We build equipment for small display and sensor makers. Several of them want to coat glass sheets without anyone touching the glass. They need a cleanroom handling cell with two cassette ports. It takes sheets one at a time from a cassette, passes them through a built-in dry cleaning station that removes organic films, and returns them.

Each order differs a little and the first cells are promised soon, so nothing may wait for long-lead tooling. Operators bring cassettes on existing carts. While one port is being changed, the cell must go on working at the other. Technicians need walk-in access that is safe, and nobody may be trapped inside. The cassettes are part of the delivery.

| Item | Target or limit |
|---|---|
| Volume | 12 cells a year |
| Glass | 550 x 650 x 0.7 mm; handling payload 3 kg |
| Cassette | at least 20 sheets; 55 kg full |
| Slot to cleaning station | 10 s at most, also while the other port is being changed |
| Cart interface (existing) | hooks on a bar 650 mm long, top edge 690 mm above the floor; sets the cassette down with its underside at 1,035 mm |
| Cart placing error | up to 10 mm each way |
| Overall size, doors shut | 4.0 m wide, 6.0 m deep, 3.0 m high |
| Mass | 2,200 kg (raised floor) |
| Supply | 400 V three-phase, 5.5 kW; air at 0.6 MPa |
| Electrical protection | IP20 |
| Air around the glass | ISO class 5 |
| Reaching into a port | safe distances to ISO 13855 |

The designer's answer:

**What the glass and the room ask for**

A sheet weighs 0.55 x 0.65 x 0.0007 m x 2,500 kg/m³ = 0.63 kg, so the 3 kg payload sizes the drives and the glass sizes the gaps. Held along its long edges over about 530 mm, a sheet sags 5qL⁴/384D = 8.5 mm (q = 17.2 N/m², D = 2.09 N m). All sheets sag alike, so the free height between them stays the slot pitch.

With 28 mm pitch and a hand 12.5 mm deep where it enters, 28 - 0.7 - 12.5 leaves about 15 mm to share above and below. Twenty-two slots fit a cassette 752 mm high.

**Where the cleaning station goes**

- *Beside the ports:* the front row is 3,380 mm long and the module 1,500 mm wide, 4,880 mm together. Without the 800 mm end bay it is still 4,080 mm, over the limit.
- *Behind them, across a robot aisle:* this fits the width and uses the 6 m depth. Chosen.

**One robot for two ports and a stage**

- *Fixed column between the ports:* each port lies 500 mm to the side and 1,295 mm ahead. The fork would enter at 21 degrees, or need a separate wrist drive and 1,388 mm of reach.
- *Travelling column:* it stands square to each station, so one shoulder motor is enough. Belts with 50:25 and 30:60 teeth keep the fork on a straight line. Chosen, at the price of a track.

| Axis | Needed | Given |
|---|---|---|
| Travel, 1,400 mm | 160 kg moving (estimate); ports at ±500 mm | 750 N, so 4.7 m/s²; 0.9 m/s |
| Turn, 330° | about 16.3 kg m² with its drive, arm drawn in | 90 N m: half a turn in 1.9 s at the 120°/s that its buffer allows; gear rated 137 N m |
| Lift, 700 mm | 44 kg x 9.81 = 430 N | 1,300 N; 0.4 m/s; spring brake |
| Shoulder, 86° | 9.5 kg m² with 3 kg (estimate) | 35 N m: stroke in about 1.4 s under the ports' safe speed, run in 1.5 s; gear rated 63 N m |

Even the shoulder's whole peak of 74 N m on the 127 mm pulley pulls 1,160 N, against the upper belt's 1,800 N.

Runaway energy sets the end stops. Travel brings ½ x 160 x 0.9² + 2,000 N x 0.025 m = 115 J to a 136 J shock absorber. At the 178°/s that its motor could give (3,000 rpm through 101:1), the turn would bring ½ x 16.3 x 3.11² = 79 J to an 80 J buffer, which leaves too little room for a drive that still pushes. The drive's safe speed therefore holds the turn to 120°/s.

The arm links are pockets with 8 mm walls and floors. A lid on 15 screws closes each section against twist. The tines are 40 x 10 mm aluminium box with 2 mm walls. A solid bar would be 1.24 times as stiff but 2.2 times as heavy, and would leave no room for the vacuum tubes. With 3 kg the tines' own bending lowers the tips by about 2.4 mm more, well inside the 15 mm; the droop of arm and bearings comes on top and is to be measured.

**Open ports that a hand can enter**

- *A one-piece lifting shutter:* the opening runs from 750 to 1,900 mm, so the raised panel would reach 3,050 mm, above the 3.0 m allowed for the closed cell.
- *Light curtains:* nothing moves, but they need distance. Chosen.

With 14 mm resolution, S = 2,000 mm/s x (0.015 + 0.015 + 0.055 s) = 170 mm. The sheet therefore stops 180 mm behind the outer beams, and the track position follows from that. The shoulder's safe speed falls to 50°/s near full reach.

When an operator enters one port, its inner curtain takes over. Glazed partitions separate the ports, and the robot works on at the other with the turn at 85°/s and the shoulder at 50°/s.

The aisle doors open only after a stop. Each leaf is locked at head and foot, and a slide bolt crosses their seam. An inside release frees the locks, and an inside lever then draws the bolt.

**Catching a cassette that lands off its mark**

Each cassette stands on four shimmed acetal seats. A jaw with two rollers draws it along its diagonal against two datum posts. The jaw opens by 25 mm of its cylinder's 40 mm stroke, which gives 25/√2 = 17.7 mm each way, and the posts' cones lead in by 8 mm. A cart aimed 5 mm off the posts may therefore miss by 12 mm.

A full cassette of about 48 kg needs 48 x 9.81 x 0.2 = 94 N; the clamp gives 150 N. The jaw pulls about 110 mm above the cylinder's axis, so its guide rods run in ball bushings.

**Cleaning without stopping the robot**

Four pins lift the sheet 35 mm clear of the stage's lips, which leaves room for the fork. A belt shuttle then takes the stage 1,600 mm through a tunnel under a 172 nm excimer lamp, far enough for the whole 650 mm sheet to pass. The window hangs 3.3 mm over the glass. The lips hold the sheet during braking and pass 2 mm under the window. The tunnel screens the light and keeps the ozone where the lamp's fan draws it off.

**Keeping grease and dust off the sheets**

Filter units blow down over ports and aisle. The mast's moving parts sit behind covers with two narrow slots. An exhaust of 100 m³/h through 0.041 m² draws air in at 0.68 m/s, faster than the lift's 0.4 m/s.

**Making twelve a year**

Casting patterns or press tools would delay the first cells and fix what each order changes. Nearly everything is cut, folded, welded or machined from stock. As an extruded channel, 200 x 73 mm with flanges 30 mm thick, the mast might have to wait for a new die. It is therefore milled from 80 mm plate, though only 17 kg remain of a 49 kg blank.

| Pieces | Material | Process and what it asks |
|---|---|---|
| Base frames, stands | S235 box tube, mostly 80 x 80 x 5 | Sawn, welded, drilled, powder coated; the wall takes an M5 thread, M8 gets rivet nuts |
| Upper frames, aisle doors | 6063 slot profile, 40 x 40 | Square saw cuts, core screws, anodised |
| Panels, roofs, covers | DC01 and 5052 sheet, mostly 2 mm | Laser cut, mostly flat, a few folded |
| Panes | Acrylic, 5 mm | Laser cut |
| Port decks | Stainless 304 | Laser cut |
| Bed, carriage, turntable, mast, arm links | 6061 | Milled from plate, pockets open to one side, anodised |
| Gear housings and hubs | 6061 | Turned, hole circles on the mill |
| Elbow and wrist posts | C45 | Turned and threaded |
| Cassette combs | Acetal | Milled from bar |
| Cassette frames | 6061, 15 mm | Laser cut, counterbored, anodised |

Bought parts include servos, strain wave gears, bearings, rails, rack, ball screw, belts, shuttle axis, lamp, filters and controls.

**Cables through a turning column**

Flat cable rolls in a loop of 60 mm radius beside the track. It rises through a fixed sleeve in the turn gear and winds like a clock spring on the turntable, so no core is twisted. At a bulkhead it parts into plugs, and the mast comes off without the harness below. A second loop serves the lift. Only one sensor cable and one vacuum tube pass through the arm; they do twist in its joints, by up to 172° at the elbow.

**Building and servicing it**

1. Weld and coat the two base frames, tie and level them.
2. Lay bed, rails and rack; lower on the carriage with its turn gear.
3. Add turntable, mast and lift bracket, then build the arm upward.
4. Fit cabinet and ports, then frames, filters and cleaning module.
5. Hang panels and doors; fit the floor guides once the cell is level.
6. Measure stopping times and teach the stations.

A hatch in the pedestal gives access to the turn motor and belt. Each arm lid swings aside to bare its belt idler.

**Verdicts and weak spots**

| Target | Verdict |
|---|---|
| 12 a year | Not shown yet: no dedicated tooling; the mast is milled from solid 6061, at the price of more machining. Hours per cell and suppliers' delivery times must be worked out against one cell a month |
| Glass, 3 kg | To be tested; the drives are sized for 3 kg |
| 20 sheets, 55 kg | Met: 22 sheets, about 48 kg |
| 10 s | To be tested: about 7.3 s, or 9 s while the other port is open |
| Cart interface | Met: 650 mm bar at 690 mm, cassette at 1,035 mm |
| 10 mm placing error | Clamp accepts 12 mm; cart accuracy to be tested |
| 4.0 x 6.0 x 3.0 m | Met: 3.48 x 5.31 x 2.63 m over lever, guides and signal tower |
| 2,200 kg | To be weighed: 1,700 kg was the first estimate, but the parts as drawn add up to roughly 2,000 kg |
| 5.5 kW | To be measured: ratings add up to drives 2.5, pump 1.1, lamp 0.6, filters 0.34, 24 V loads 0.29 = 4.83 kW; the 0.67 kW left for losses is enough only if the drives do not all run at rated power together |
| Air at 0.6 MPa | Met: highest setting 0.5 MPa |
| IP20 | To be tested; cabinet vents are 10.5 mm wide, under the 12.5 mm probe |
| ISO class 5 | Missed in the cleaning module, which the model gives no filter unit of its own; to be tested over ports and aisle. Before release one must go on the module's roof. Its place, its lead and its airflow are still to be worked out, together with the lamp's fan, so that it does not drive the ozone out of the tunnel; its power comes out of the 0.67 kW left |
| ISO 13855 | To be tested at the outer beams: 170 of 180 mm on design times; stopping times to be measured. Open at the inner beams: their distances to the turning column, and round the partition to the other port's fork, must be worked out before release |
| Organic films removed | Not shown: the lamp's dose at the shuttle's speed is to be worked out, then proved on soiled glass |
| Safe walk-in access, nobody trapped | Way out drawn, to be tested, also with the power off. Open: the model has no lockout against a restart with someone inside; one must be added |

At 178°/s the turn buffer would have only about 1 J in hand, and that with the drive off. At its peak of 260 N m the drive pushes with 260/0.172 = 1,510 N, and would use that up in under 1 mm of squeeze. At the 120°/s that safe speed allows, the turn brings ½ x 16.3 x 2.09² = 36 J, and the push adds 1,510 N x 0.020 m = 30 J even if the 60 mm buffer gives way by a third: 66 J in all. With the arm out, 3 kg at 1.295 m alone adds 5 kg m² and makes it 77 J, with the arm's own weight still to come, so the column may turn at this speed only with the arm drawn in. Nothing in the model enforces that yet: the safety controller must hold the turn to a lower speed, still to be worked out, whenever the arm is out.

I accept these trade-offs:

- The ports have no shutters, so clean air escapes through them.
- Floor guides and coupler stand at the right port only. At the left port, the docking bar alone must place the cart.
- The guides must come off before the cell rolls on its casters.

design.py (build123d, millimetres) builds the pieces and their assembly, and ends with product, the parts list, where each made piece names the folder of its shop programs. Its other words: bodies: what moves as one, the first standing still; joins: how the copies of a body hold; joints: a tree, each at 0 in the pose drawn; stops: copies that meet at the end of a range; couples: gears, screws, belts and cables; cables: drawn only; order: each copy with the way it comes from, and how far; show: about six seconds of the product at work; beside: lies by the product; carries: the load of its use; yearly: how many are made in a year; spec: the ratings, loads, sizes and flows of such a product; turn: leaves its place by turning; drives: what moves each axis; tools: tool points with their payload; tolerances: datums, sizes and fits that matter, by piece. Part 1 of 7:

FILE: design.py
"""Two-port cleanroom cell that moves glass substrates between cassettes and a process module."""

import math
from collections import defaultdict, namedtuple
from contextlib import contextmanager
from functools import cache
from itertools import combinations

from build123d import *


# ---------------------------------------------------------------- sizes: enclosure
# The origin is the near corner on the floor; x runs along the front, y to the rear.
WIDTH, DEPTH, HEIGHT = 3380, 2500, 1940
ROW = 980                                   # depth of the front row: corner, ports, end bay
CORNER, CABINET = 500, 945                  # width of the control corner, top of its cabinet
TUBE, TUBE_WALL = 80, 5                     # base frames; the wall takes a full M5 thread
LIGHT_TUBE, STAND_TUBE = 40, 60
BAR, SLOT, LIP, CORE = 40, 8.2, 4.3, 6.8    # 40 x 40 profile with an 8 mm slot and an M8 core
HALF = BAR / 2
SKIN, TRAY, PANE, PAD = 2, 4, 5, 10         # sheet, tapped sheet, glazing, welded plates
FOOT_PLATE, CASTER_PLATE = 20, 12           # each one diameter of its thread
UNDER = 80                                  # floor to base frame
BASE = UNDER + TUBE
HEM, NOTCH = 62, 20                         # lower edge of the panels, and the fork notches in it
SEAM = 2
PORT_PITCH, SILL = 1000, 750
DECK = SILL - SKIN
POSTS = [CORNER + TUBE / 2 + k * PORT_PITCH for k in range(3)]
PORTS = [x + PORT_PITCH / 2 for x in POSTS[:2]]
END_X, END_WAIST = POSTS[2] + TUBE / 2, 1160
HOOD_RAIL, HOOD_MULLION = 1060, 525
OPENING_Y, OPENING_Z = (50, 900), (170, 870)    # the cabinet's doorway
DOORWAY_Y, DOORWAY_Z = (12, ROW - BAR - SEAM), (BASE + 1, CABINET - SKIN - BAR - 1)     # the frame behind it
DOCUMENT_SLEEVE, DOCUMENT_Z = (250, 310, 1), 645
GUSSETS = {"Corner gusset": 40, "Large corner gusset": 80}
AISLE_TOP, UPSTAND = 2040, 2185
AISLE_Y = (ROW + DEPTH) / 2
AISLE_TIES = (640, 1240, 1840, 2440)        # cross tubes under the track
FASCIA_PLATE = 140                          # on the side fascia, from the doors' seam on
JOISTS = (760, 1320)
DOOR_Z, DOOR_WAIST, DOOR_RAIL, DOOR_GAP = (135, 1935), 740, 1315, 4
DOOR_HINGES, SCREEN_HINGES, CABINET_HINGES = (250, 1020, 1800), (1180, 1650), (290, 750)
HINGE_LEAF, HINGE_AXIS, HINGE_HOLES = 5, 7, (22, 18)
SCREEN_DOOR_Y, SCREEN_DOOR_Z = (44, 530), (1062, 1918)      # it lies on both rails and the mullion
SCREEN, SCREEN_AT = (400, 300), (280, 1493)
SCREEN_BODY, SCREEN_CATCHES = (360, 260), (1450, 1800)
SCREEN_BUTTONS = [("Red button", 295, 1205), ("Black button", 245, 1225), ("Green button", 200, 1225), ("Black button", 155, 1225), ("Black button", 275, 1745)]
POST_WINDOW_Z, EARTH_Z, CATCH_Y = 220, 580, 110
BOLT_D, BOLT_STROKE = 10, 16                        # the guard locks at the side doors' heads and feet
FOOT_LOCK_Z, LOCK_PLATE = 230, (230, 110)
SLIDE_BOLT, SLIDE_BOLT_Z, SLIDE_BOLT_OUT, SLIDE_STROKE = (16, -50, 270), 1040, 22, 60       # its diameter, and its ends from the doors' seam
LEVER_X, KEY_Y, LOCK_PLUG_X = 163, 55, -195         # the bolt's lever, the key that it carries, and the lock's plug
FAR_DOOR_LEADS = [(AISLE_Y - LOCK_PLUG_X, SLIDE_BOLT_Z + KEY_Y), (AISLE_Y + 57, 1400)]
DOCK_BAR, DOCK_Z, OPTICAL_X = (650, 70, 25), 655, 265     # the optical link stands right of a port's middle
DOCK_SCREWS = (300, 7)                      # a pair at each end, close enough for the flat of the tube behind
GUIDES_X, GUIDE_D, GUIDE_LENGTH, GUIDE_OUT = (1700, 2170), 80, 250, 175
COUPLER_X = PORTS[1] + 10
LUG_T, GUIDE_LUG = 12, (60, 56)             # the lugs under the sill
POCKET, POCKET_AT = (280, 320), (2995, 880)     # recess for the teach pendant
CURTAIN, CURTAINS_Y = (30, 38, 1140), (HALF, ROW - HALF)
CURTAIN_CLAMP, CURTAIN_LUG = 60, (30, 4)    # length of a clamp at its end; the reach of its lug to the screw, and its thickness
SAFE_DISTANCE = 180                         # from the outer beams to a sheet at full reach (ISO 13855)
PARTITION_SCREWS = (1100, 1740)
FASCIA_TOP, POST_BUTTONS = 1555, [1390 - 42 * n for n in range(4)]
ISOLATOR_Y, ISOLATOR_Z, CABINET_BUTTON, CABINET_LATCH = 735, 710, (745, 620), (840, 510)
CABINET_WINDOW, REAR_WINDOW_AT, TOP_WINDOW_AT = (160, 70), (220, 222), (300, 600)      # the cables' ways
PLATE_WINDOW_AT, ENTRY_PLATE, ENTRY_SCREWS = (566, 260), (196, 94, 5), (89, 32)
FAN_AT, VENT_AT = (330, 150), (270, 790)    # in the cabinet's floor and in its rear panel
SHUT_OFF_AT, DUMP_X = (200, 500), 110       # the main air valve, and the dump valves beside a manifold
PORT_FILTER, AISLE_FILTER = (570, 970, 62), (500, 1170, 120)
FILTER_SEAM, FILTER_BOX = 16, (200, 70, 15)
FEET = [(40, 40), (380, 40), (540, 40), (1440, 40), (2520, 40), (3180, 40), (40, 940), (1540, 940), (3340, 940)]
AISLE_FEET = [(80, 2320), (3300, 2320), (640, AISLE_Y), (2440, AISLE_Y), (1540, 2420)]
CASTERS = [at for y in (170, 790) for at in ((40, y), (WIDTH - 40, ROW - y))]
AISLE_CASTERS = [(x, y) for x in (80, 3300) for y in (1200, 2150)]

# The rear module
MODULE_X, MODULE_Y, MODULE_Z = (430, 1930), (DEPTH, 5060), (100, 2500)
MODULE_POST, MODULE_MULLIONS, MODULE_WAIST, MODULE_BAND = 3940, (3090, 3610, 4490), 1150, (1000, 1310)
MODULE_DOOR_GAP, MODULE_DOOR_LAP, MODULE_HINGE_INSET, HANDLE_INSET = 3, 10, 150, 45
MODULE_PROPS = (2600, 3390, 4170, 4960)
MODULE_ROOFS, STRIP_GAP = 3, 8              # roof sheets; room for the screws between the right panes
PUMP_AT, REAR_TOWER_Z = (400, 3800), 2090
PUMP_LEAD_AT, PUMP_HOSE_AT = (PUMP_AT[1] - 60, 420), (PUMP_AT[1] + 30, 470)     # their ways through the panel

# ---------------------------------------------------------------- sizes: cassettes and stations
SHEET = (550, 650, 0.7)
CASSETTE = (620, 760, 15)                   # its top and bottom frames
CASSETTE_Y, CASSETTE_Z = 500, (1035, 1787)
SHEET_FRONT, STOP_COMB_X = CURTAINS_Y[0] + SAFE_DISTANCE, 220       # two combs stand across the cassette there, and stop the sheets' front edges
SLOTS, SLOT_PITCH, FIRST_SLOT = 22, 28, 1110
COMB_WIDTH, COMB_BACK, COMB_SCREWS, SHELF, SHELF_T = 80, 20, 25, 15, 5
COMB_X, COMB_PITCH = 280, 280               # a sheet has 5 of play on each side
COMB_LENGTH = CASSETTE_Z[1] - CASSETTE_Z[0] - 2 * CASSETTE[2]
ROD, ROD_X = (45, 20), 172
STAND_X, STAND_Y, SEAT, SHIM = 290, 340, (36, 13), 2
SHIM_TAB = (26, 16)                         # it points under the cassette
STAND_TOP = CASSETTE_Z[0] - SEAT[1] - SHIM - PAD
SHORT_STAND_TOP, CLAMP_STAND_Y, VALVE_STAND_Y = 845, 125, 495      # on a port's right: one under the clamp, one under its check valve

# A guided air cylinder: bore, rods, stroke; its body's width, height and length less the stroke; the guide rods' pitch; the gap to its end plate, and that plate
Ram = namedtuple("Ram", "bore rod stroke width height spare pitch gap plate")
PRESS_RAM = Ram(32, 16, 40, 110, 50, 37, 78, 10, 12)
PIN_RAM = Ram(20, 10, 50, 83, 36, 37, 58, 4, 10)
CLAMP_STROKE, CLAMP_NOSE, CLAMP_AXIS = 25, 25, 928      # the cylinder's face lies so far out from the cassette's corner, its axis so high
CLAMP_ARM, CLAMP_ARM_Z = (12, 40, 165), 860
CLAMP_ARM_X = CLAMP_NOSE + PRESS_RAM.stroke - CLAMP_STROKE + PRESS_RAM.gap + PRESS_RAM.plate
ROLLER_D, DATUM_D, ROLLER_AT = 20, 32, 25   # rollers and datum posts, and how far from the cassette's corner they bear
DATUM_H, LEAD_IN = 45, (8, 20)              # a post's height; how far its cone leads a cassette in, and in what height
STAGE, STAGE_X, STAGE_Y, STAGE_Z = (600, 660, 10), 1240, 3035, 1040
STAGE_LIP, STAGE_PLAY = 2, 2                                # a lip's height, and its distance from the sheet's end
PINS, PIN_D, LEG_X = (220, 250), 12, 275

# The rear module cleans the glass: a shuttle takes the stage through a tunnel, under an ultraviolet lamp
MODULE_BAYS = 5
BAY = (MODULE_Y[1] - MODULE_Y[0] - BAR) / MODULE_BAYS
FLOOR_RAILS = [MODULE_Y[0] + HALF + k * BAY for k in range(MODULE_BAYS + 1)]
SHUTTLE, SHUTTLE_BODY, SHUTTLE_FLANGE, SHUTTLE_END = 1600, (160, 52), (230, 8), (170, 80, 66)
SLIDER, SADDLE, SADDLE_SUNK = (184, 240, 70), (760, 120, 10), 5.5
SADDLE_TOP = STAGE_Z - SLIDER[2]
TUNNEL, TUNNEL_Y, TUNNEL_FLANGE = (660, 120), (3480, 4990), 48
LAMP, LAMP_Y, LAMP_WINDOW, LAMP_GAP = (630, 260, 190), 4180, (600, 200), 4
SUPPLY, SUPPLY_X = (280, 300, 420), 735

# ---------------------------------------------------------------- sizes: robot, all
TRACK_X, TRAVEL = POSTS[1], 1400
BED, RAIL_SEAT, GAUGE = (2000, 400, 25), 2, 320
Guide = namedtuple("Guide", "width height length screw block total holes thread")
TRACK_GUIDE = Guide(23, 22, 1840, 6, (48, 83), 40, (35, 35), 8)     # size 25 profile rail; its blocks are tapped M6 x 8
MAST_GUIDE = Guide(20, 18, 940, 5, (44, 74), 30, (32, 36), 6)       # size 20 profile rail; its blocks are tapped M5 x 6
RAIL_PITCH, BLOCK_PITCH = 60, 300
MODULE, PINION_TEETH, PINION_X, PINION_WIDTH, BACKLASH = 2, 30, 225, 18, 0.15
RACK = (1500, 25, 20)
CARRIAGE_X, CARRIAGE_W, CARRIAGE_T, GEARBOX_SINK = (-200, 290), 380, 25, 15
CARRIAGE_Z = BASE + BED[2] - RAIL_SEAT + TRACK_GUIDE.total
GEARBOX_H, GEARBOX_SHAFT = 100, 46
MOTOR_WINDOW, CLAMP_RISER = (70, 90), 30
BUFFER, STRIKER, STRIKER_Y, STRIKER_DOWELS = 25, (40, 64, 32), 84, 22

# The travel's shock absorber: its thread and pitch, the body's length behind the stop collar, that collar's length, and the stroke
Absorber = namedtuple("Absorber", "thread pitch body collar stroke")
ABSORBER = Absorber(25, 1.5, 95, 20, 25)
END_BLOCK, END_SCREWS = (44, 96, 38), (11, 37)
END_SEAT, END_PLAY, END_SEAT_R = 4, 0.4, 9  # each block's recess in the bed: its depth, its play toward the middle, its corners
END_FACE = TRAVEL / 2 + STRIKER[0] / 2 + ABSORBER.stroke + ABSORBER.collar
END_AXES_Z, ABSORBER_Y, END_SWITCH_Y = 21, 12, -20      # in the block
PEDESTAL = (280, 250, 192)
TROUGH_Y, TROUGH = 320, (1900, 150, 40)

# IEC servo flanges: side, pilot, hole circle, screw, shaft, its length; then the body's length
Servo = namedtuple("Servo", "side pilot circle screw shaft reach length")
SERVO_200, SERVO_400 = Servo(60, 50, 70, 5, 14, 30, 100), Servo(60, 50, 70, 5, 14, 30, 125)
SERVO_750, SERVO_BRAKE = Servo(80, 70, 90, 6, 19, 35, 120), Servo(80, 70, 90, 6, 19, 35, 150)

# A geared joint. ring: crossed roller bore, outside, width; inner, outer, flex, spline: hole circle, screw, count
Gear = namedtuple("Gear", "d floor recess boss ring inner outer flange flex cup circular spline bearing bore stub")
TURN = Gear(280, 20, 22, 6, (115, 240, 28), (139, 8, 12), (217, 8, 12), (142, 6), (130, 5, 8), 81, (110, 20), (100, 5, 8), (40, 52, 7), 32, 29)
SHOULDER = Gear(226, 14, 14, 4, (90, 210, 25), (112, 8, 12), (187, 8, 12), (110, 5), (102, 4, 8), 63, (85, 16), (75, 4, 8), (35, 47, 7), 28, 38)
GEAR_RIM, HUB_T = 8, 20
GEAR_PILOT, PILOT_PLAY, WAVE_GAP = 3, 0.03, 1.5     # the seats that centre both splines; room for the wave spring
TURN_RATIO, SHOULDER_RATIO = 101, 81        # 100:1 and 80:1 sets, the circular spline as output
TURN_RANGE, TURN_STOP_R = (-255, 75), 172

# 5M and 8M belts: pitch, width, pitch diameter less tip diameter; the pulleys' face, groove radius, depth and tip radius; the idler's diameter and foot
Belt = namedtuple("Belt", "pitch width back face groove depth tip idler foot")
LIGHT_BELT, HEAVY_BELT = Belt(5, 12, 1.14, 14, 1.6, 2.2, 0.5, 32, 24), Belt(8, 20, 1.37, 22, 2.65, 3.6, 0.9, 72, 32)
GROOVE_FLARE = 7                            # degrees, each flank
INPUT_TEETH, MOTOR_OFFSET, SPACER, DRIVE_PLATE_T = 36, 80, 40, 8
SPACERS = [(x, y) for x in (20, 100) for y in (-45, 45)]

# The column, in its own axes: x is the way that the fork reaches, y points to the mast
TURNTABLE_T, TURNTABLE_Y = 25, 440
TURN_Z = CARRIAGE_Z + CARRIAGE_T + PEDESTAL[2]
TURNTABLE_Z = TURN_Z + TURN.floor + TURN.recess + TURN.ring[2] + HUB_T
MAST, MAST_Y, MAST_FLANGE, MAST_WEB = (200, 70, 1105), 360, 30, 12
MAST_Z = TURNTABLE_Z + TURNTABLE_T
SCREW_Y, SCREW_D, SCREW_LEAD = 375, 20, 10
LIFT, PARKED = 700, 250
LIFT_MOTOR_Z, THRUST_Z, NUT_Z, MAST_RAIL_Z = 725, 800, 860, 710
THRUST_T, NUT_BLOCK_T, MAST_BLOCK_W = 35, 40, 120
NUT_BLOCK_RELIEF = 10                       # the slide's screws pass so far into the nut block before their thread begins
STEADY_Z = NUT_Z + NUT_BLOCK_T + LIFT + BUFFER
SLIDE, SLIDE_Z, SLIDE_BLOCKS = (220, 15, 220), 720, (760, 900)
SLIDE_Y = MAST_Y - MAST_GUIDE.total
CHEEK_T, CHEEK_FRONT, CHEEK_DROP, PLATFORM_T = 12, -100, 165, 12
MAST_FRONT_Y, RAIL_LIP = 309, 3
MAST_FAN, MAST_FAN_Z, VENT_D, VENTS_Z = (240, 380, 90), 860, 70, (890, 980)     # the exhaust on the mast's back, and the holes that it draws through
DRUM_R, CASING_R, SPIRAL_ANGLE = 60, 128, 720       # the cables' spiral on the turntable lies between these walls
BUNDLE, SPIRAL_FLOOR, CASING_H, DRUM_GAP = (8, 38), 10, 54, 1
SNAIL_R, SNAIL_CLAMP = (DRUM_R + BUNDLE[0] / 2) / 2, 70     # half a circle leads from the sleeve to the drum's wall; the clamp stands so many degrees along it
SPIRAL_END, BULKHEAD_AT = (BUNDLE[0] / 2 - CASING_R, 40), (-80, 190)        # its outer clamp, and its plugs

# The arm
LINK, LINK_H, LINK_FLOOR, LINK_WALL, LINK_GAP = 450, 64, 8, 8, 4
SHOULDER_R, ELBOW_R, WRIST_R = 80, 55, 63
LINK_STEP = LINK_H + SKIN + LINK_GAP
BELT_Z = 28                                 # underside of the teeth above a link's underside
SHOULDER_TEETH, ELBOW_TEETH, FOREARM_TEETH, WRIST_TEETH = 50, 25, 30, 60
UPPER_IDLER, FORE_IDLER, IDLER_THROW = (225, 15), (340, 21), 4      # the throw takes up about 2 of belt each way
ELBOW_BEARING, WRIST_BEARING, TUBE_BEARING = (25, 47, 12), (25, 37, 7), (25, 37, 7)
LID_SCREWS, LID_PITCH = 7, 64               # a side: the lid closes the link's section, and takes its twist
KEY, KEYSEAT, TUBE_KEYWAY = (8, 7, 22), 4, 15.8     # DIN 6885 A for a 25 shaft
ELBOW_BOLTS, WRIST_BOLTS, POST_BOLTS = (70, 5, 6), (57, 5, 6), (58, 5, 4)
FOLDED, SWING, STROKE_TIME = -24, 86, 1.5   # the upper arm's angle from sideways when drawn in, its range, and the seconds that this takes
HAND = (140, 320, 30)                       # wrist block: reach, width, height
HAND_FLOOR, HAND_REACH = 10, 500
TINE, TINE_X, TINE_Y, PADS_X, PAD_H = (650, 40, 10), 70, 130, (260, 470, 680), 2
HAND_SENSOR_Y, MAPPER_LEAD_Y, HAND_BOARD_X = 75, 104, 88
VACUUM_VALVE, VACUUM_VALVE_X, TEE_H, TINE_TUBE = (18, 64, 12), 42, 7, 3
HAND_LAMPS = [(HAND_BOARD_X, y) for y in (-27, -9, 9, 27)]
LOWEST_FORK = 1040
ARM_Z = LOWEST_FORK - PAD_H - TINE[2] - HAND_FLOOR - 2 * LINK_STEP
SHOULDER_Z = ARM_Z - HUB_T - SHOULDER.ring[2] - SHOULDER.recess - SHOULDER.floor
PLATFORM_Z = SHOULDER_Z - PLATFORM_T
REACH = 2 * LINK * math.sin(math.radians(FOLDED + SWING)) + HAND_REACH
TRACK_Y = round(SHEET_FRONT + SHEET[1] / 2 + REACH)     # the end of the arm's stroke brings a sheet to its stops, and no nearer to the beams
STAGE_SWING = round(math.degrees(math.asin((STAGE_Y - TRACK_Y - HAND_REACH) / (2 * LINK))) - FOLDED, 1)
PORT_BOARD, HAND_BOARD, BOARD_T, BOARD_INSET = (110, 80), (44, 90), 1.6, 5

# ---------------------------------------------------------------- materials and finishes
STEEL, SHEET_STEEL, STAINLESS, C45 = "mild steel S235", "steel DC01", "stainless steel 304", "steel C45"
ALU, SHEET_ALU, PROFILE_ALU = "aluminium 6061-T6", "aluminium 5052-H32", "aluminium 6063-T6"
ACETAL, ACRYLIC = "acetal (POM)", "acrylic"
IVORY, SILVER, BLACK, BRIGHT = "#e8e3c2 paint", "anodised aluminium", "black anodised aluminium", "stainless steel"
SMOKED, DARK, PALE = "smoked clear", "black plastic", "#dcd9c6 plastic"

# ---------------------------------------------------------------- the assembly's books
X, Y, Z = Vector(1, 0, 0), Vector(0, 1, 0), Vector(0, 0, 1)
SIDES = (-1, 1)
PITCH = {3: 0.5, 4: 0.7, 5: 0.8, 6: 1, 8: 1.25, 10: 1.5, 12: 1.75, 16: 2, 20: 2.5}
CLEAR = {3: 3.4, 4: 4.5, 5: 5.5, 6: 6.6, 8: 9, 10: 11, 12: 13.5}
SINK = {3: 6.5, 4: 8, 5: 10, 6: 11, 8: 15, 10: 18, 12: 20}
LENGTHS = {"Button": {4: (10, 16), 5: (12, 16, 20), 6: (25,), 8: (20,)},       # the screws that the maker stocks
           "Cap": {3: (5, 12), 4: (12, 25), 5: (12, 20, 30, 55), 6: (20, 25, 35), 8: (40, 55), 10: (30,), 12: (35,)}}
STANDARD = {"Cap": "ISO4762", "Button": "ISO7380", "Set": "ISO4026"}

# A hole of a series: its mouth, the way in, and pitch if it is tapped; sink and sunk are its counterbore.
Bore = namedtuple("Bore", "at way d depth pitch sink sunk blind reamed", defaults=(0, 0, 0, False, False))
REAM_STOCK, REAM_SHORT = 0.2, 0.5       # a reamed hole is drilled so much smaller and deeper
PIECES, SIZE, PLACE, BOXES, MEMBERS, GROUPS, EARTHS, ENTRIES = {}, {}, {}, {}, {}, {}, {}, {}
PLACES, HOLES, BODIES = defaultdict(list), defaultdict(list), defaultdict(list)
ORDER, JOINS, JOINTS, COUPLES, DRIVES, STOPS, CABLES = [], [], [], [], [], [], []


def made(name, material, finish, **more):
    """Lists a piece that the shop makes."""
    def listed(function):
        PIECES[name] = {"folder": function.__name__.removeprefix("make_"), "material": material, "finish": finish, **more}
        function.piece = name
        return cache(function)
    return listed


def bought(name, article, finish=None, grams=None, **more):
    """Lists a piece that is bought."""
    def listed(function):
        PIECES[name] = {"bought": article, **({"finish": finish} if finish else {}), **({"grams": grams} if grams else {}), **more}
        return cache(function)
    return listed


def stud(d, start, end, pitch=None, male=True):
    """A thread along z."""
    return {"male": male, "d": d, "pitch": pitch or PITCH[d], "from": [0, 0, start], "to": [0, 0, end]}


# ---------------------------------------------------------------- features that many pieces share
def block(x, y, z, mode=Mode.ADD):
    """A box between pairs of limits; one number is a size about the origin."""
    spans = [sorted(v) if isinstance(v, tuple) else (-v / 2, v / 2) for v in (x, y, z)]
    with Locations(tuple(low for low, _ in spans)):
        Box(*(high - low for low, high in spans), align=Align.MIN, mode=mode)


def barrel(d, start, end, at=(0, 0, 0), way=Z, mode=Mode.ADD):
    """A cylinder from start to end along a line."""
    with Locations(Plane(Vector(at) + way * (start + end) / 2, z_dir=way).location):
        Cylinder(d / 2, abs(end - start), mode=mode)


def slab(width, height, radius, start, end, at=(0, 0), mode=Mode.ADD):
    """A rectangle with round corners, from one height to another."""
    with BuildSketch(Plane.XY.offset(start)) as outline, Locations(at):
        RectangleRounded(width, height, radius)
    extrude(outline.sketch, end - start, mode=mode)


def prism(corners, start, end, radius=0, plane=Plane.XY, mode=Mode.ADD):
    """A polygon, its corners rounded, from one height to another."""
    with BuildSketch(plane.offset(start)) as outline:
        Polygon(*corners, align=None)
        if radius:
            fillet(outline.vertices(), radius)
    extrude(outline.sketch, end - start, dir=plane.z_dir, mode=mode)


def turned(outside, inside=(), edge=0.5):
    """A round body about z. Each list holds steps (diameter, from, to), rising; all outer corners get a lead-in."""
    wall = lambda steps: [(d / 2, z) for d, *ends in steps for z in ends]
    corners = wall(outside) + (wall(inside)[::-1] or [(0, outside[-1][2]), (0, outside[0][1])])
    points = []
    for before, corner, after in zip(corners[-1:] + corners, corners, corners[1:] + corners[:1]):
        back, on = Vector(before) - Vector(corner), Vector(after) - Vector(corner)
        broken = edge and corner[0] and on.cross(back).Z > 0 and min(back.length, on.length) > 2.4 * edge
        points += [Vector(corner) + leg.normalized() * edge for leg in (back, on)] if broken else [Vector(corner)]
    with BuildSketch(Plane.XZ) as half:
        Polygon(*points, align=None)
    revolve(half.sketch, Axis.Z)


def folded(path, thickness, width):
    """Sheet along a path in x and z, the middle of its thickness, bent at an inside radius of one thickness."""
    with BuildSketch(Plane.XZ) as section:
        with BuildLine():
            FilletPolyline(*path, radius=1.5 * thickness)
        trace(line_width=thickness)
    extrude(section.sketch, width, dir=Y)


def tap_drill(d, pitch):
    return round(d - pitch + 0.001, 1)


@cache
def hole_shape(d, depth, pitch, sink, sunk, blind, reamed):
    """The room that drill, tap, reamer and counterbore leave, along z."""
    steps = [(sink, 0), (sink, sunk), (d, sunk)] if sunk else [(d, 0)]
    steps.append((d, depth))
    if pitch:
        steps += [(tap_drill(d, pitch), depth), (tap_drill(d, pitch), depth + math.ceil(2 * pitch))]
    if reamed and blind:
        steps += [(d - REAM_STOCK, depth), (d - REAM_STOCK, depth + REAM_SHORT)]
    point = steps[-1][1] + (0.3 * steps[-1][0] if pitch or blind else 0)
    outline = Wire.make_polygon([(0, 0, 0), *((across / 2, 0, z) for across, z in steps), (0, 0, point)])
    return Solid.revolve(Face(outline), 360, Axis.Z)


def holes_of(piece, box):
    """A piece's hole series. A tapped hole that would leave only a skin goes through."""
    for hole in HOLES[piece]:
        room = max((corner - Vector(hole.at)).dot(Vector(hole.way)) for corner in (box.min, box.max))
        square = max(map(abs, hole.way)) == 1
        if hole.pitch and square and hole.depth + math.ceil(2 * hole.pitch) + 0.3 * hole.d + 1 > room:
            hole = hole._replace(depth=room + 1)
        yield hole


def finished(builder, piece):
    """Cuts the holes that the screws of the assembly ask of this piece."""
    tools = [hole_shape(*hole[2:]).moved(Plane(hole.at, z_dir=hole.way).location) for hole in holes_of(piece, builder.part.bounding_box())]
    if tools:
        add(tools, mode=Mode.SUBTRACT)
    return builder.part


def quarters(points):
    """The points, and their turns by 90, 180 and 270 degrees."""
    return [p for k in range(4) for p in [[(x, y), (-y, x), (-x, -y), (y, -x)][k] for x, y in points]]


PROFILE_SLOT = [(SLOT / 2, HALF), (SLOT / 2, HALF - LIP), (10, HALF - LIP), (10, 12.2), (5, 7.6)]
PROFILE_OUTLINE = quarters([(HALF - 1.5, HALF), *PROFILE_SLOT, *((-x, y) for x, y in PROFILE_SLOT[::-1]), (1.5 - HALF, HALF)])
PROFILE_VOIDS = [[(sx * x, sy * y) for x, y in ((12.5, 12.5), (17.5, 12.5), (17.5, 17.5), (12.5, 17.5))] for sx in SIDES for sy in SIDES]


def profile(piece):
    """A length of slot profile along z."""
    with BuildPart() as bar:
        with BuildSketch():
            Polygon(*PROFILE_OUTLINE, align=None)
            for void in PROFILE_VOIDS:
                Polygon(*void, align=None, mode=Mode.SUBTRACT)
            Circle(CORE / 2, mode=Mode.SUBTRACT)
        extrude(amount=SIZE[piece][2])
        return finished(bar, piece)


def box_tube(piece):
    """A length of square steel tube along z."""
    side, wall, length = SIZE[piece]
    with BuildPart() as tube:
        with BuildSketch():
            RectangleRounded(side, side, 2 * wall)
            RectangleRounded(side - 2 * wall, side - 2 * wall, wall, mode=Mode.SUBTRACT)
        extrude(amount=length)
        return finished(tube, piece)


def panel(piece, windows=(), notches=(), radius=2):
    """A flat sheet, its corner at the origin. windows: (x, y, width, height); notches in its lower edge: (from, to)."""
    width, height, thickness = SIZE[piece]
    with BuildPart() as plate:
        slab(width, height, radius, 0, thickness, (width / 2, height / 2))
        for x, y, w, h in windows:
            slab(w, h, 5, 0, thickness, (x, y), Mode.SUBTRACT)
        for start, end in notches:
            slab(end - start, 2 * NOTCH, 3, 0, thickness, ((start + end) / 2, 0), Mode.SUBTRACT)
        return finished(plate, piece)


# ---------------------------------------------------------------- fitting
class Bench:
    """Where work goes on: the body that takes new copies, the axes that places are given in, and the list of steps."""
    body, frame, steps = "frame", Location(), ORDER


@contextmanager
def on(body=None, frame=Location()):
    before = Bench.body, Bench.frame
    Bench.body, Bench.frame = body or Bench.body, Bench.frame * frame
    yield
    Bench.body, Bench.frame = before


@contextmanager
def aside(name, come=Z, travel=300):
    """What is fitted inside is built on a bench, and then comes in as one."""
    outer, Bench.steps = Bench.steps, []
    yield
    GROUPS["@" + name] = {copy for s in Bench.steps for copy in s.get("put", ())}
    outer += [{"group": name, "steps": Bench.steps}, {"put": ["@" + name], "from": listed(heading(come)), "travel": travel}]
    Bench.steps = outer


def listed(vector):
    return [round(v, 4) + 0.0 for v in vector]


def point(at, frame=None):
    return Vector(*Vector(at).to_pnt().Transformed((frame or Bench.frame).wrapped.Transformation()).Coord())


def heading(way, frame=None):
    return Vector(*Vector(way).wrapped.Transformed((frame or Bench.frame).wrapped.Transformation()).Coord())


def facing(at, z=Z, x=None):
    """A place whose z points that way."""
    return Plane(Vector(at), x_dir=x or (Y if abs(z.X) > 0.9 else X), z_dir=z).location


def grid(xs, ys, zs):
    """All points with these coordinates."""
    many = lambda v: v if hasattr(v, "__iter__") else [v]
    return [Vector(x, y, z) for x in many(xs) for y in many(ys) for z in many(zs)]


def about(middle, half):
    return middle - half, middle + half


def circle(d, count, z, first=0, at=(0, 0)):
    """Points on a hole circle."""
    return [Vector(*at, z) + (X * d / 2).rotate(Axis.Z, first + 360 * k / count) for k in range(count)]


def copy_of(piece, place, body=None):
    PLACES[piece].append(Bench.frame * (place if isinstance(place, Location) else Pos(Vector(place))))
    name = f"{piece}-{len(PLACES[piece])}"
    PLACE[name] = PLACES[piece][-1]
    BODIES[body or Bench.body].append(name)
    return name


def step(copies, come, travel):
    Bench.steps.append({"put": copies, "from": listed(heading(come)), "travel": travel})


def put(piece, place=(0, 0, 0), come=Z, travel=150, body=None):
    step([name := copy_of(piece, place, body)], come, travel)
    return name


def by_way_of(*moves, **more):
    """The last step takes several straight moves, listed from its place outward."""
    Bench.steps[-1] = {"put": Bench.steps[-1]["put"], "path": [listed(heading(move)) for move in moves], **more}


def put_unit(parts, place=(0, 0, 0), come=Z, travel=150):
    """The parts of one bought unit, {piece: its body}."""
    step(names := [copy_of(piece, place, body) for piece, body in parts.items()], come, travel)
    return names


def join(a, b, how):
    JOINS.append([a, b, how])


def hole(copy, at, way, d, depth, *more):
    """Adds a hole to the series of that copy's piece."""
    own = PLACE[copy].inverse() * Bench.frame
    new = Bore(tuple(round(v, 3) + 0.0 for v in point(at, own)), tuple(listed(heading(way, own))), d, round(depth, 2), *more)
    series = HOLES[copy.rpartition("-")[0]]
    if new not in series:
        series.append(new)


def tapped(copy, at, way, d, engaged, pitch=None, depth=None):
    pitch = pitch or PITCH[d]
    hole(copy, at, way, d, depth or math.ceil(engaged + 1.5 * pitch), pitch)


def fastener(kind, d, length):
    PIECES[name := f"{kind} screw M{d}x{length}"] = {"bought": f"{STANDARD[kind]} M{d}x{length}"}
    return name


def member_at(at):
    """The tube or profile that holds this point, and its axis."""
    spot = tuple(at)
    return next(((name, BOXES[name][2]) for name, spans in MEMBERS.items() if all(a < v < b for (a, b), v in zip(spans, spot))), (None, None))


def ahead_of(under, entry):
    """Lists a step before the first that puts one of these copies."""
    names = {*under, *(group for group, copies in GROUPS.items() if not copies.isdisjoint(under))}
    first = next((k for k, s in enumerate(Bench.steps) if not names.isdisjoint(s.get("put", ()))), len(Bench.steps))
    Bench.steps.insert(first - (first > 0 and "group" in Bench.steps[first - 1]), entry)


def slot_nut(d, at, way, bar, under):
    """A hammer nut is clipped into the slot before what covers it, and turns across."""
    join(nut := copy_of(f"Slot nut M{d}", facing(at, -way, BOXES[bar][2])), bar, "clamp")
    ahead_of(under, {"put": [nut], "from": listed(heading(-way)), "travel": 30, "turn": {"at": listed(point(at)), "axis": listed(heading(way)), "angle": 90}})


def is_tube(copy):
    return copy in BOXES and BOXES[copy][2] is not None and SIZE[copy.rpartition("-")[0]][1] == TUBE_WALL


def rivet_nut(d, at, way, tube, under):
    """For a screw that is thicker than the tube's wall; it is set after coating."""
    hole(tube, at, way, d + 3, TUBE_WALL + 1)
    join(nut := copy_of(f"Rivet nut M{d}", facing(at, -way)), tube, "crimp")
    ahead_of(under, {"put": [nut], "from": listed(heading(-way)), "travel": 30})


def screw(kind, d, points, way, grip, through, into=None, sunk=0, length=None, thread=None, piece=None):
    """Screws with their holes. points: on the face that they go into; grip: how far from there the thread begins.
    into: the tapped copy, or "nut"; left out, it is the tube or the profile's slot that lies there. thread: how deep a bought part comes tapped.
    piece: a bought bolt in place of the standard screw. Bought plastic cases take their screws in brass inserts. All screws in the robot and the clamps are set with thread locker."""
    screws, nuts = [], []
    for at in map(Vector, points):
        mouth = at + way * grip
        host = into or member_at(mouth + way)[0]
        in_slot = not into and SIZE[host.rpartition("-")[0]][1] is None
        riveted = is_tube(host) and d > TUBE_WALL
        engaged = 8 if in_slot else d + 1 if into == "nut" else 1.5 * d if into or riveted else TUBE_WALL + 1
        long = length or next(v for v in LENGTHS[kind][d] if v >= grip - sunk + engaged)
        for k, copy in enumerate(through):
            hole(copy, at, way, CLEAR[d], grip, *((0, SINK[d], sunk) if sunk and not k else ()))
        if in_slot:
            slot_nut(d, mouth, way, host, through)
        elif riveted:
            rivet_nut(d, mouth, way, host, through)
        elif into == "nut":
            nuts.append(copy_of(f"Nut M{d}", facing(mouth, way)))
        else:
            tapped(host, mouth, way, d, long + sunk - grip, depth=thread)
        screws.append(copy_of(piece or fastener(kind, d, long), facing(at + way * sunk, -way)))
    step(screws, -way, long + sunk + 10)
    if nuts:
        step(nuts, way, 20)
    return screws


def set_screw(d, length, tip, way, hub, wall, sunk=0):
    """A set screw through a hub's wall, which is drilled clear of it as deep as sunk; its tip bears on the shaft."""
    hole(hub, Vector(tip) - way * wall, way, d, wall + 1, PITCH[d], *((d + 1, sunk) if sunk else ()))
    return put(fastener("Set", d, length), facing(Vector(tip) - way * length, -way), -way, wall + 10)


def dowel(d, length, points, way, grip, through, into):
    """Pins, flush in reamed holes, that keep two screwed pieces in line."""
    PIECES[piece := f"Dowel {d}x{length}"] = {"bought": f"ISO2338 {d}x{length}"}
    pins = []
    for at in map(Vector, points):
        hole(through, at, way, d, grip, 0, 0, 0, False, True)
        hole(into, at + way * grip, way, d, length - grip + 2, 0, 0, 0, True, True)
        pins.append(copy_of(piece, facing(at, way)))
        join(pins[-1], into, "press")
    step(pins, -way, length + 10)


def screw_in(piece, at, way, into, d, engaged, pitch=None, x=None, travel=60):
    """A bought part with a thread of its own, which points to its -z."""
    tapped(into, at, way, d, engaged, pitch)
    return put(piece, facing(at, -way, x), -way, travel)


def cable_hole(plate, at, way):
    """A hole in sheet, with a grommet pushed into it."""
    hole(plate, at, way, 30, SKIN)
    join(put("Grommet 30", facing(at, -way), -way, 20), plate, "snap")


def cable_entry(piece, place, wall, thickness):
    """An entry plate shuts a window of the cabinet; thin sheet has nuts behind it."""
    with on(frame=place):
        plate, (x, y) = put(piece, travel=20), ENTRY_SCREWS
        points = grid((-x, x), (-y, y), ENTRY_PLATE[2])
        if thickness < TRAY:
            screw("Button", 5, points, -Z, ENTRY_PLATE[2] + thickness, [plate, wall], "nut")
        else:
            screw("Button", 4, points, -Z, ENTRY_PLATE[2], [plate], wall, length=10)
    ENTRIES[plate] = Plane(PLACE[plate])


def lined_hole(piece, at, way, copies, depth):
    """An 8 mm hole for one cable, with a bush glued into the first of these copies."""
    for copy in copies:
        hole(copy, at, way, 8, depth)
    join(put(piece, facing(at, -way), -way, depth + 20), copies[0], "glue")


def earth(name, at, out, along, plate=None, thickness=0, on_tube=False):
    """A bolt for one earth wire: in a tube or a slot, or through a plate with a nut or a tube behind it."""
    at = Vector(at)
    screw(None, 5, [at], -out, thickness, [plate] if plate else [], "nut" if plate and not on_tube else None, length=EARTH_STUD, piece="Earth bolt")
    EARTHS[name] = [(Bench.body, point(at + along * reach + out * 3.1)) for reach in (50, 2.5)]


def member(piece, start, end, side=BAR, wall=None, come=Z, x=None, travel=200):
    """A tube, or with no wall a profile, between the middles of its ends."""
    start, end = Vector(start), Vector(end)
    axis = (end - start).normalized()
    SIZE[piece] = (side, wall, round((end - start).length, 1))
    name = put(piece, facing(start, axis, x), come, travel)
    reach = Vector(*(side / 2 * (1 - abs(v)) for v in axis))
    BOXES[name] = (Vector(*map(min, start, end)) - reach, Vector(*map(max, start, end)) + reach, axis)
    MEMBERS[name] = list(zip(*BOXES[name][:2]))
    return name


def sheet(piece, x, y, z, come=Z, travel=100, flip=False):
    """A flat piece that fills these limits; flip turns it half round about z."""
    low, high = Vector(min(x), min(y), min(z)), Vector(max(x), max(y), max(z))
    size = high - low
    thin = min(size)
    u, v = (X, Y) if size.Z == thin else (X, Z) if size.Y == thin else (Y, Z)
    if flip:
        u, v = -u, v if v == Z else -v
    SIZE[piece] = (round(abs(size.dot(u)), 1), round(abs(size.dot(v)), 1), round(thin, 1))
    origin = (low + high - u * SIZE[piece][0] - v * SIZE[piece][1] - u.cross(v) * thin) / 2
    name = put(piece, facing(origin, u.cross(v), u), come, travel)
    BOXES[name] = (low, high, None)
    return name


def cover(piece, x, y, z, way, points, flip=False, come=None):
    """A panel, screwed onto the frame behind it."""
    name = sheet(piece, x, y, z, come or -way, 300 if come else 60, flip)
    screw("Button", 5, points, way, SIZE[piece][2], [name])
    return name


def bond(panel_copy, points, way):
    """Screws whose toothed washers bite through the paint, and so earth a panel to the frame."""
    step([copy_of("Contact washer", facing(at, -way)) for at in points], -way, 20)
    screw("Button", 5, [at - way * CONTACT_WASHER for at in points], way, CONTACT_WASHER + SKIN, [panel_copy])


def weld(copies):
    """MIG seams wherever two of these meet."""
    for a, b in combinations(copies, 2):
        shared = sorted(min(p, q) - max(r, s) for p, q, r, s in zip(BOXES[a][1], BOXES[b][1], BOXES[a][0], BOXES[b][0]))
        if abs(shared[0]) < 0.01 and shared[1] > 10:
            join(a, b, "weld")


def core_screw(at, way, bar, into, through=()):
    """An M8 screw across a profile: its head passes a drilled hole and bears on the lips of the far slot. at: on the far face."""
    at, packing, length = Vector(at), SKIN * len(through), 20
    hole(bar, at - way * BAR, way, 14.5, BAR - LIP - 3, 0, 0, 0, True)
    for copy in through:
        hole(copy, at, way, CLEAR[8], packing)
    if is_tube(into):
        rivet_nut(8, at + way * packing, way, into, [bar, *through])
    else:
        tapped(into, at + way * packing, way, 8, length - LIP - packing)
    put(fastener("Button", 8, length), facing(at - way * LIP, -way), -way, 70)


def erect(frame, piece, start, end, come=Z, x=None):
    """Adds a profile to a frame, and screws every end that now butts on a side."""
    new = member(piece, start, end, come=come, x=x)
    for old in frame:
        for bar, host in ((new, old), (old, new)):
            low, high, axis = BOXES[bar]
            for way in (axis, -axis):
                tip = (low + high) / 2 + way * SIZE[bar.rpartition("-")[0]][2] / 2
                if member_at(tip + way)[0] == host:
                    core_screw(tip, -way, host, bar)
    frame.append(new)
    return new


def joint(name, kind, parent, body, at, axis, span=None, **more):
    JOINTS.append({"name": name, "type": kind, "on": parent, "moves": body, "at": listed(point(at)), "axis": listed(heading(axis)), **({"range": list(span)} if span else {}), **more})


# ---------------------------------------------------------------- standard parts
@cache
def make_cap_screw(d, length):
    head, key = {3: (5.5, 2.5), 4: (7, 3), 5: (8.5, 4), 6: (10, 5), 8: (13, 6), 10: (16, 8), 12: (18, 10)}[d]
    with BuildPart() as part:
        turned([(d, -length, 0), (head, 0, d)], edge=0)
        with BuildSketch(Plane.XY.offset(d)):
            RegularPolygon(key / 2, 6, major_radius=False)
        extrude(amount=-0.55 * d, mode=Mode.SUBTRACT)
    return part.part


@cache
def make_button_screw(d, length):
    head, key, high = {3: 5.7, 4: 7.6, 5: 9.5, 6: 10.5, 8: 14}[d], {3: 2, 4: 2.5, 5: 3, 6: 4, 8: 5}[d], 0.55 * d
    with BuildPart() as part:
        with BuildSketch(Plane.XZ):
            Polygon((0, -length), (d / 2, -length), (d / 2, 0), (head / 2, 0), (head / 2, 0.2 * high), (0.4 * head, 0.65 * high), (0.25 * head, high), (0, high), align=None)
        revolve(axis=Axis.Z)
        with BuildSketch(Plane.XY.offset(high)):
            RegularPolygon(key / 2, 6, major_radius=False)
        extrude(amount=-0.6 * high, mode=Mode.SUBTRACT)
    return part.part


@cache
def make_set_screw(d, length):
    with BuildPart() as part:
        turned([(d, -length, 0)], edge=0.5)
        with BuildSketch():
            RegularPolygon(d / 4, 6, major_radius=False)
        extrude(amount=-0.45 * d, mode=Mode.SUBTRACT)
    return part.part


@cache
def make_dowel(d, length):
    with BuildPart() as part:
        turned([(d, 0, length)], edge=d / 10)
    return part.part


def hexagon(across, start, end):
    with BuildSketch(Plane.XY.offset(start)) as outline:
        RegularPolygon(across / 2, 6, major_radius=False)
    extrude(outline.sketch, end - start)


def nut(d, across, height):
    with BuildPart() as part:
        hexagon(across, 0, height)
        barrel(d, 0, height, mode=Mode.SUBTRACT)
    return part.part


@bought("Nut M5", "ISO4032 M5")
def make_nut_m5():
    return nut(5, 8, 4.7)


def blind_nut(d):
    """z = 0 is the tube's face. The flush head and the bulge behind the wall are left out"""
    with BuildPart() as part:
        turned([(d + 3, -2 * d, 0)], [(d, -2 * d, 0)], 0)
    return part.part


@bought("Rivet nut M8", "knurled countersunk rivet nut M8, for an 11 mm hole", "zinc steel", 7, material="steel", threads=[stud(8, 0, -16, male=False)])
def make_rivet_nut_m8():
    return blind_nut(8)


@bought("Foot nut", "ISO4035 M20")
def make_foot_nut():
    return nut(20, 30, 10)

@bought("Slot nut M5", "clip-in hammer nut M5 for 8 mm slots, with a spring collar", "zinc steel", 4, material="steel", threads=[stud(5, -2, -7.6, male=False)])
def make_slot_nut_m5():
    """z = 0 is the profile's face, x runs along the slot. The collar grips between the lips, so the nut stays in an upright slot while its panel is off."""
    with BuildPart() as part:
        block(7.8, 16, (-7.6, -LIP))
        barrel(SLOT + 0.04, -LIP, -2)
        barrel(5, -8, 0, mode=Mode.SUBTRACT)
    return part.part


# ---------------------------------------------------------------- pieces: welded frames
@made("Front sill", STEEL, IVORY)
def make_front_sill():
    return box_tube("Front sill")


@made("Rear sill", STEEL, IVORY)
def make_rear_sill():
    return box_tube("Rear sill")


@made("End cross tube", STEEL, IVORY)
def make_end_cross_tube():
    return box_tube("End cross tube")


@made("Cross tube", STEEL, IVORY)
def make_cross_tube():
    return box_tube("Cross tube")


@made("Port post", STEEL, IVORY)
def make_port_post():
    """All three are drilled through one template."""
    return box_tube("Port post")


@made("Rear port post", STEEL, IVORY)
def make_rear_port_post():
    return box_tube("Rear port post")


@made("Deck rail", STEEL, IVORY)
def make_deck_rail():
    return box_tube("Deck rail")


@made("Dock rail", STEEL, IVORY)
def make_dock_rail():
    return box_tube("Dock rail")


@made("Stand", STEEL, IVORY)
def make_stand():
    return box_tube("Stand")


@made("Short stand", STEEL, IVORY)
def make_short_stand():
    return box_tube("Short stand")


@made("Cabinet left post", STEEL, IVORY)
def make_cabinet_left_post():
    return box_tube("Cabinet left post")


@made("Cabinet right post", STEEL, IVORY)
def make_cabinet_right_post():
    return box_tube("Cabinet right post")


@made("Cabinet jamb", STEEL, IVORY)
def make_cabinet_jamb():
    return box_tube("Cabinet jamb")


@made("Cabinet end rail", STEEL, IVORY)
def make_cabinet_end_rail():
    return box_tube("Cabinet end rail")


@made("Cabinet side rail", STEEL, IVORY)
def make_cabinet_side_rail():
    return box_tube("Cabinet side rail")


@made("Aisle sill", STEEL, IVORY)
def make_aisle_sill():
    return box_tube("Aisle sill")


@made("Aisle end tube", STEEL, IVORY)
def make_aisle_end_tube():
    return box_tube("Aisle end tube")


@made("Track tube", STEEL, IVORY)
def make_track_tube():
    return box_tube("Track tube")


@made("Foot plate", STEEL, IVORY)
def make_foot_plate():
    return panel("Foot plate", radius=5)


@made("Caster plate", STEEL, IVORY)
def make_caster_plate():
    return panel("Caster plate", radius=5)


@made("Post cap", STEEL, IVORY)
def make_post_cap():
    return panel("Post cap", radius=2 * TUBE_WALL)


@made("Stand cap", STEEL, IVORY)
def make_stand_cap():
    return panel("Stand cap", radius=8)


@made("Clamp cap", STEEL, IVORY)
def make_clamp_cap():
    """Closes the short stand under the clamp. The origin lies under the cassette's corner, x points out along the diagonal."""
    with BuildPart() as part:
        prism([(-82, 44), (-82, 2), (-18, -62), (32, -12), (32, 44)], 0, PAD, 8)
    return part.part


UPRIGHT_X, UPRIGHT_T, UPRIGHT_BEVEL = (-75, CLAMP_NOSE), 12, (35, 20)


@made("Clamp upright", STEEL, IVORY)
def make_clamp_upright():
    """Carries the cylinder on its side, and the cassette's seat on its top; y is up."""
    (back, front), height = UPRIGHT_X, STAND_TOP - SHORT_STAND_TOP - PAD
    with BuildPart() as part:
        prism([(back, 0), (front, 0), (front, height - UPRIGHT_BEVEL[1]), (front - UPRIGHT_BEVEL[0], height), (back, height)], 0, UPRIGHT_T, 2)
        return finished(part, "Clamp upright")


@made("Datum cap", STEEL, IVORY)
def make_datum_cap():
    """A stand's cap with room for the two datum posts."""
    return panel("Datum cap", radius=8)


@made("Lock plate", STEEL, IVORY)
def make_lock_plate():
    """Stands on the aisle's base behind the side doors, and carries the locks for their feet"""
    return panel("Lock plate", radius=5)


@made("Guide lug", STEEL, IVORY)
def make_guide_lug():
    """Hangs under the sill, beside a floor guide or the dock coupler"""
    return panel("Guide lug")


@made("Frame tie", STEEL, "zinc steel")
def make_frame_tie():
    return panel("Frame tie", radius=5)


@bought("Foot", "levelling foot M20 x 100, pad 60", "zinc steel", 420, material="steel", threads=[stud(20, 30, 115)])
def make_foot():
    with BuildPart() as part:
        turned([(60, 0, 10), (44, 10, 16), (20, 16, 115)], edge=2)
        hexagon(24, 16, 28)
    return part.part


CASTER = "low swivel caster, 50 mm urethane wheel, M12 stem, 280 kg"


@bought("Caster", CASTER, "#4a4a46 paint", 600, material="steel", threads=[stud(12, 0, 15)])
def make_caster():
    """It hangs clear of the floor, and is drawn as one body"""
    with BuildPart() as part:
        turned([(56, -12, 0), (12, 0, 15)])
        for side in SIDES:
            prism([(-20, -12), (22, -12), (28, -48), (6, -48)], side * 20 - 2, side * 20 + 2, 3, Plane.XZ)
        barrel(8, -20, 20, (16, 0, -40), Y)
        barrel(50, -17, 17, (16, 0, -40), Y)
    return part.part


# ---------------------------------------------------------------- pieces: slot profile
@made("Hood post", PROFILE_ALU, SILVER)
def make_hood_post():
    return profile("Hood post")


@made("Hood short rail", PROFILE_ALU, SILVER)
def make_hood_short_rail():
    """The strut under the aisle's roof is the same."""
    return profile("Hood short rail")


@made("Hood side rail", PROFILE_ALU, SILVER)
def make_hood_side_rail():
    """The end bay's sides take the same."""
    return profile("Hood side rail")


@made("Hood mullion rail", PROFILE_ALU, SILVER)
def make_hood_mullion_rail():
    """The hood's right sill is the same."""
    return profile("Hood mullion rail")


@made("Hood mullion", PROFILE_ALU, SILVER)
def make_hood_mullion():
    """The rear module has one too, and the shuttle's legs are the same."""
    return profile("Hood mullion")


@made("Header", PROFILE_ALU, SILVER)
def make_header():
    return profile("Header")


@made("Partition post", PROFILE_ALU, SILVER)
def make_partition_post():
    return profile("Partition post")


@made("Partition rail", PROFILE_ALU, SILVER)
def make_partition_rail():
    return profile("Partition rail")


@made("End bay post", PROFILE_ALU, SILVER)
def make_end_bay_post():
    return profile("End bay post")


@made("End bay rail", PROFILE_ALU, SILVER)
def make_end_bay_rail():
    return profile("End bay rail")


@made("Left front post", PROFILE_ALU, SILVER)
def make_left_front_post():
    return profile("Left front post")


@made("Right front post", PROFILE_ALU, SILVER)
def make_right_front_post():
    return profile("Right front post")


@made("Left rear post", PROFILE_ALU, SILVER)
def make_left_rear_post():
    return profile("Left rear post")


@made("Right rear post", PROFILE_ALU, SILVER)
def make_right_rear_post():
    return profile("Right rear post")


@made("Aisle sill rail", PROFILE_ALU, SILVER)
def make_aisle_sill_rail():
    return profile("Aisle sill rail")


@made("Aisle side rail", PROFILE_ALU, SILVER)
def make_aisle_side_rail():
    """The roof's joists are the same."""
    return profile("Aisle side rail")


@made("Aisle front rail", PROFILE_ALU, SILVER)
def make_aisle_front_rail():
    return profile("Aisle front rail")


@made("Upstand post", PROFILE_ALU, SILVER)
def make_upstand_post():
    return profile("Upstand post")


@made("Aisle rear rail", PROFILE_ALU, SILVER)
def make_aisle_rear_rail():
    return profile("Aisle rear rail")


@made("Aisle mullion", PROFILE_ALU, SILVER)
def make_aisle_mullion():
    return profile("Aisle mullion")


@made("Door stile", PROFILE_ALU, SILVER)
def make_door_stile():
    return profile("Door stile")


@made("Door rail", PROFILE_ALU, SILVER)
def make_door_rail():
    return profile("Door rail")


@made("Module front left post", PROFILE_ALU, SILVER)
def make_module_front_left_post():
    return profile("Module front left post")


@made("Module right post", PROFILE_ALU, SILVER)
def make_module_right_post():
    return profile("Module right post")


@made("Module rear left post", PROFILE_ALU, SILVER)
def make_module_rear_left_post():
    return profile("Module rear left post")


@made("Module left top rail", PROFILE_ALU, SILVER)
def make_module_left_top_rail():
    return profile("Module left top rail")


@made("Module right rail", PROFILE_ALU, SILVER)
def make_module_right_rail():
    return profile("Module right rail")


@made("Module left foot rail", PROFILE_ALU, SILVER)
def make_module_left_foot_rail():
    return profile("Module left foot rail")


@made("Module middle post", PROFILE_ALU, SILVER)
def make_module_middle_post():
    return profile("Module middle post")


@made("Module waist rail", PROFILE_ALU, SILVER)
def make_module_waist_rail():
    return profile("Module waist rail")


@made("Module right waist rail", PROFILE_ALU, SILVER)
def make_module_right_waist_rail():
    return profile("Module right waist rail")


@made("Module mullion rail", PROFILE_ALU, SILVER)
def make_module_mullion_rail():
    return profile("Module mullion rail")


@made("Module long mullion", PROFILE_ALU, SILVER)
def make_module_long_mullion():
    return profile("Module long mullion")


@made("Module upper mullion", PROFILE_ALU, SILVER)
def make_module_upper_mullion():
    return profile("Module upper mullion")


@made("Module cross rail", PROFILE_ALU, SILVER)
def make_module_cross_rail():
    return profile("Module cross rail")


@made("Stage rail", PROFILE_ALU, SILVER)
def make_stage_rail():
    return profile("Stage rail")


def gusset(piece):
    """Two legs along x and z from the corner, between two webs."""
    size = GUSSETS[piece]
    with BuildPart() as part:
        prism([(0, 0), (size, 0), (size, 5), (5, size), (0, size)], -18, 18, plane=Plane.XZ)
        block((5, size), 30, (5, size), Mode.SUBTRACT)
        return finished(part, piece)


@bought("Corner gusset", "die-cast corner bracket 40 x 40 for slot profile", "aluminium", 45, material="aluminium")
def make_corner_gusset():
    return gusset("Corner gusset")


@bought("Large corner gusset", "die-cast corner bracket 80 x 80 for slot profile", "aluminium", 120, material="aluminium")
def make_large_corner_gusset():
    return gusset("Large corner gusset")


@bought("Corner cap", "cover cap 40 x 40 for a core screw's hole", "black rubber", 8, material="rubber EPDM")
def make_corner_cap():
    """Its barb catches behind the slot's lips."""
    with BuildPart() as part:
        slab(BAR, BAR, 3, 0, 4)
        turned([(15.5, -LIP - 2, -LIP), (14.5, -LIP, 0)], [(10.5, -LIP - 2, 0)], 0)
    return part.part


# ---------------------------------------------------------------- pieces: panels and panes
@made("Cabinet front panel", SHEET_STEEL, IVORY)
def make_cabinet_front_panel():
    return panel("Cabinet front panel", notches=[(115, 345)])


@made("Cabinet side panel", SHEET_STEEL, IVORY)
def make_cabinet_side_panel():
    doorway = (sum(OPENING_Y) / 2, sum(OPENING_Z) / 2 - HEM, OPENING_Y[1] - OPENING_Y[0], OPENING_Z[1] - OPENING_Z[0])
    return panel("Cabinet side panel", [doorway], [(210, 800)])


@made("Cabinet rear panel", SHEET_STEEL, IVORY)
def make_cabinet_rear_panel():
    """With a window for the robot's cables and slots that let the cooling air in"""
    left, foot = BAR + SEAM, BASE + SEAM
    slots = [(VENT_AT[0] - left + x, VENT_AT[1] - foot + 15 * k, 90, 10.5) for x in (-55, 55) for k in range(-3, 4)]
    return panel("Cabinet rear panel", [(REAR_WINDOW_AT[0] - left, REAR_WINDOW_AT[1] - foot, *CABINET_WINDOW), *slots])


@made("Doorway frame", SHEET_STEEL, IVORY)
def make_doorway_frame():
    """Closes the recess round the door to a gap of 3, and carries the hinges."""
    (front, rear), (foot, top) = CABINET_DOOR_Y, CABINET_DOOR_Z
    return panel("Doorway frame", [((front + rear) / 2 - DOORWAY_Y[0], (foot + top) / 2 - DOORWAY_Z[0], rear - front + 6, top - foot + 6)])


@made("Cabinet top", SHEET_STEEL, IVORY)
def make_cabinet_top():
    return panel("Cabinet top", [(*TOP_WINDOW_AT, *CABINET_WINDOW[::-1])])


@made("Cabinet floor", SHEET_STEEL, IVORY)
def make_cabinet_floor():
    """The fan blows out through its slots, toward the room's floor"""
    return panel("Cabinet floor", [(FAN_AT[0] - BAR - 5, FAN_AT[1] - BAR - 5 + 15 * k, 90, 10.5) for k in range(-3, 4)])


@made("Mounting plate", "galvanised steel DX51D", "zinc steel")
def make_mounting_plate():
    return panel("Mounting plate", [(PLATE_WINDOW_AT[0] - 6, PLATE_WINDOW_AT[1] - BASE - 10, *CABINET_WINDOW)])


# A port's panel is folded over the deck rail as a sill. Each has its ends in x, and those of its fork notch along it
PORT_PANELS = {"Left port panel": ((CORNER + 1, POSTS[1] - 1), (113, 752)), "Right port panel": ((POSTS[1] + 1, END_X), (50, 733))}
SILL_DEPTH, SILL_RELIEF = 43, 10
PORT_PANEL_PATH = [(HEM, -1), (SILL - 1, -1), (SILL - 1, SILL_DEPTH)]


def port_panel_cuts(piece):
    """The fork notch, and the room for a post at each end of the sill."""
    (left, right), (start, end) = PORT_PANELS[piece]
    posts = [((SILL - SILL_RELIEF + 2 * TUBE, x - left, -1), 4 * TUBE, TUBE + 2 * SEAM) for x in POSTS if left - TUBE < x < right + TUBE]
    return [((HEM, (start + end) / 2, -1), 2 * NOTCH, end - start), *posts]


def port_panel(piece):
    left, right = PORT_PANELS[piece][0]
    return bent(piece, PORT_PANEL_PATH, right - left, cuts=port_panel_cuts(piece))


@made("Left port panel", SHEET_STEEL, IVORY)
def make_left_port_panel():
    return port_panel("Left port panel")


@made("Right port panel", SHEET_STEEL, IVORY)
def make_right_port_panel():
    return port_panel("Right port panel")


@made("End bay panel", SHEET_STEEL, IVORY)
def make_end_bay_panel():
    return panel("End bay panel", [(POCKET_AT[0] - END_X - SEAM, POCKET_AT[1] - HEM, *POCKET)], [(105, 435)])


@made("Port roof", SHEET_ALU, SILVER)
def make_port_roof():
    return panel("Port roof", [(x - 165 - CORNER, ROW / 2, PORT_FILTER[0] - 60, PORT_FILTER[1] - 120) for x in PORTS])
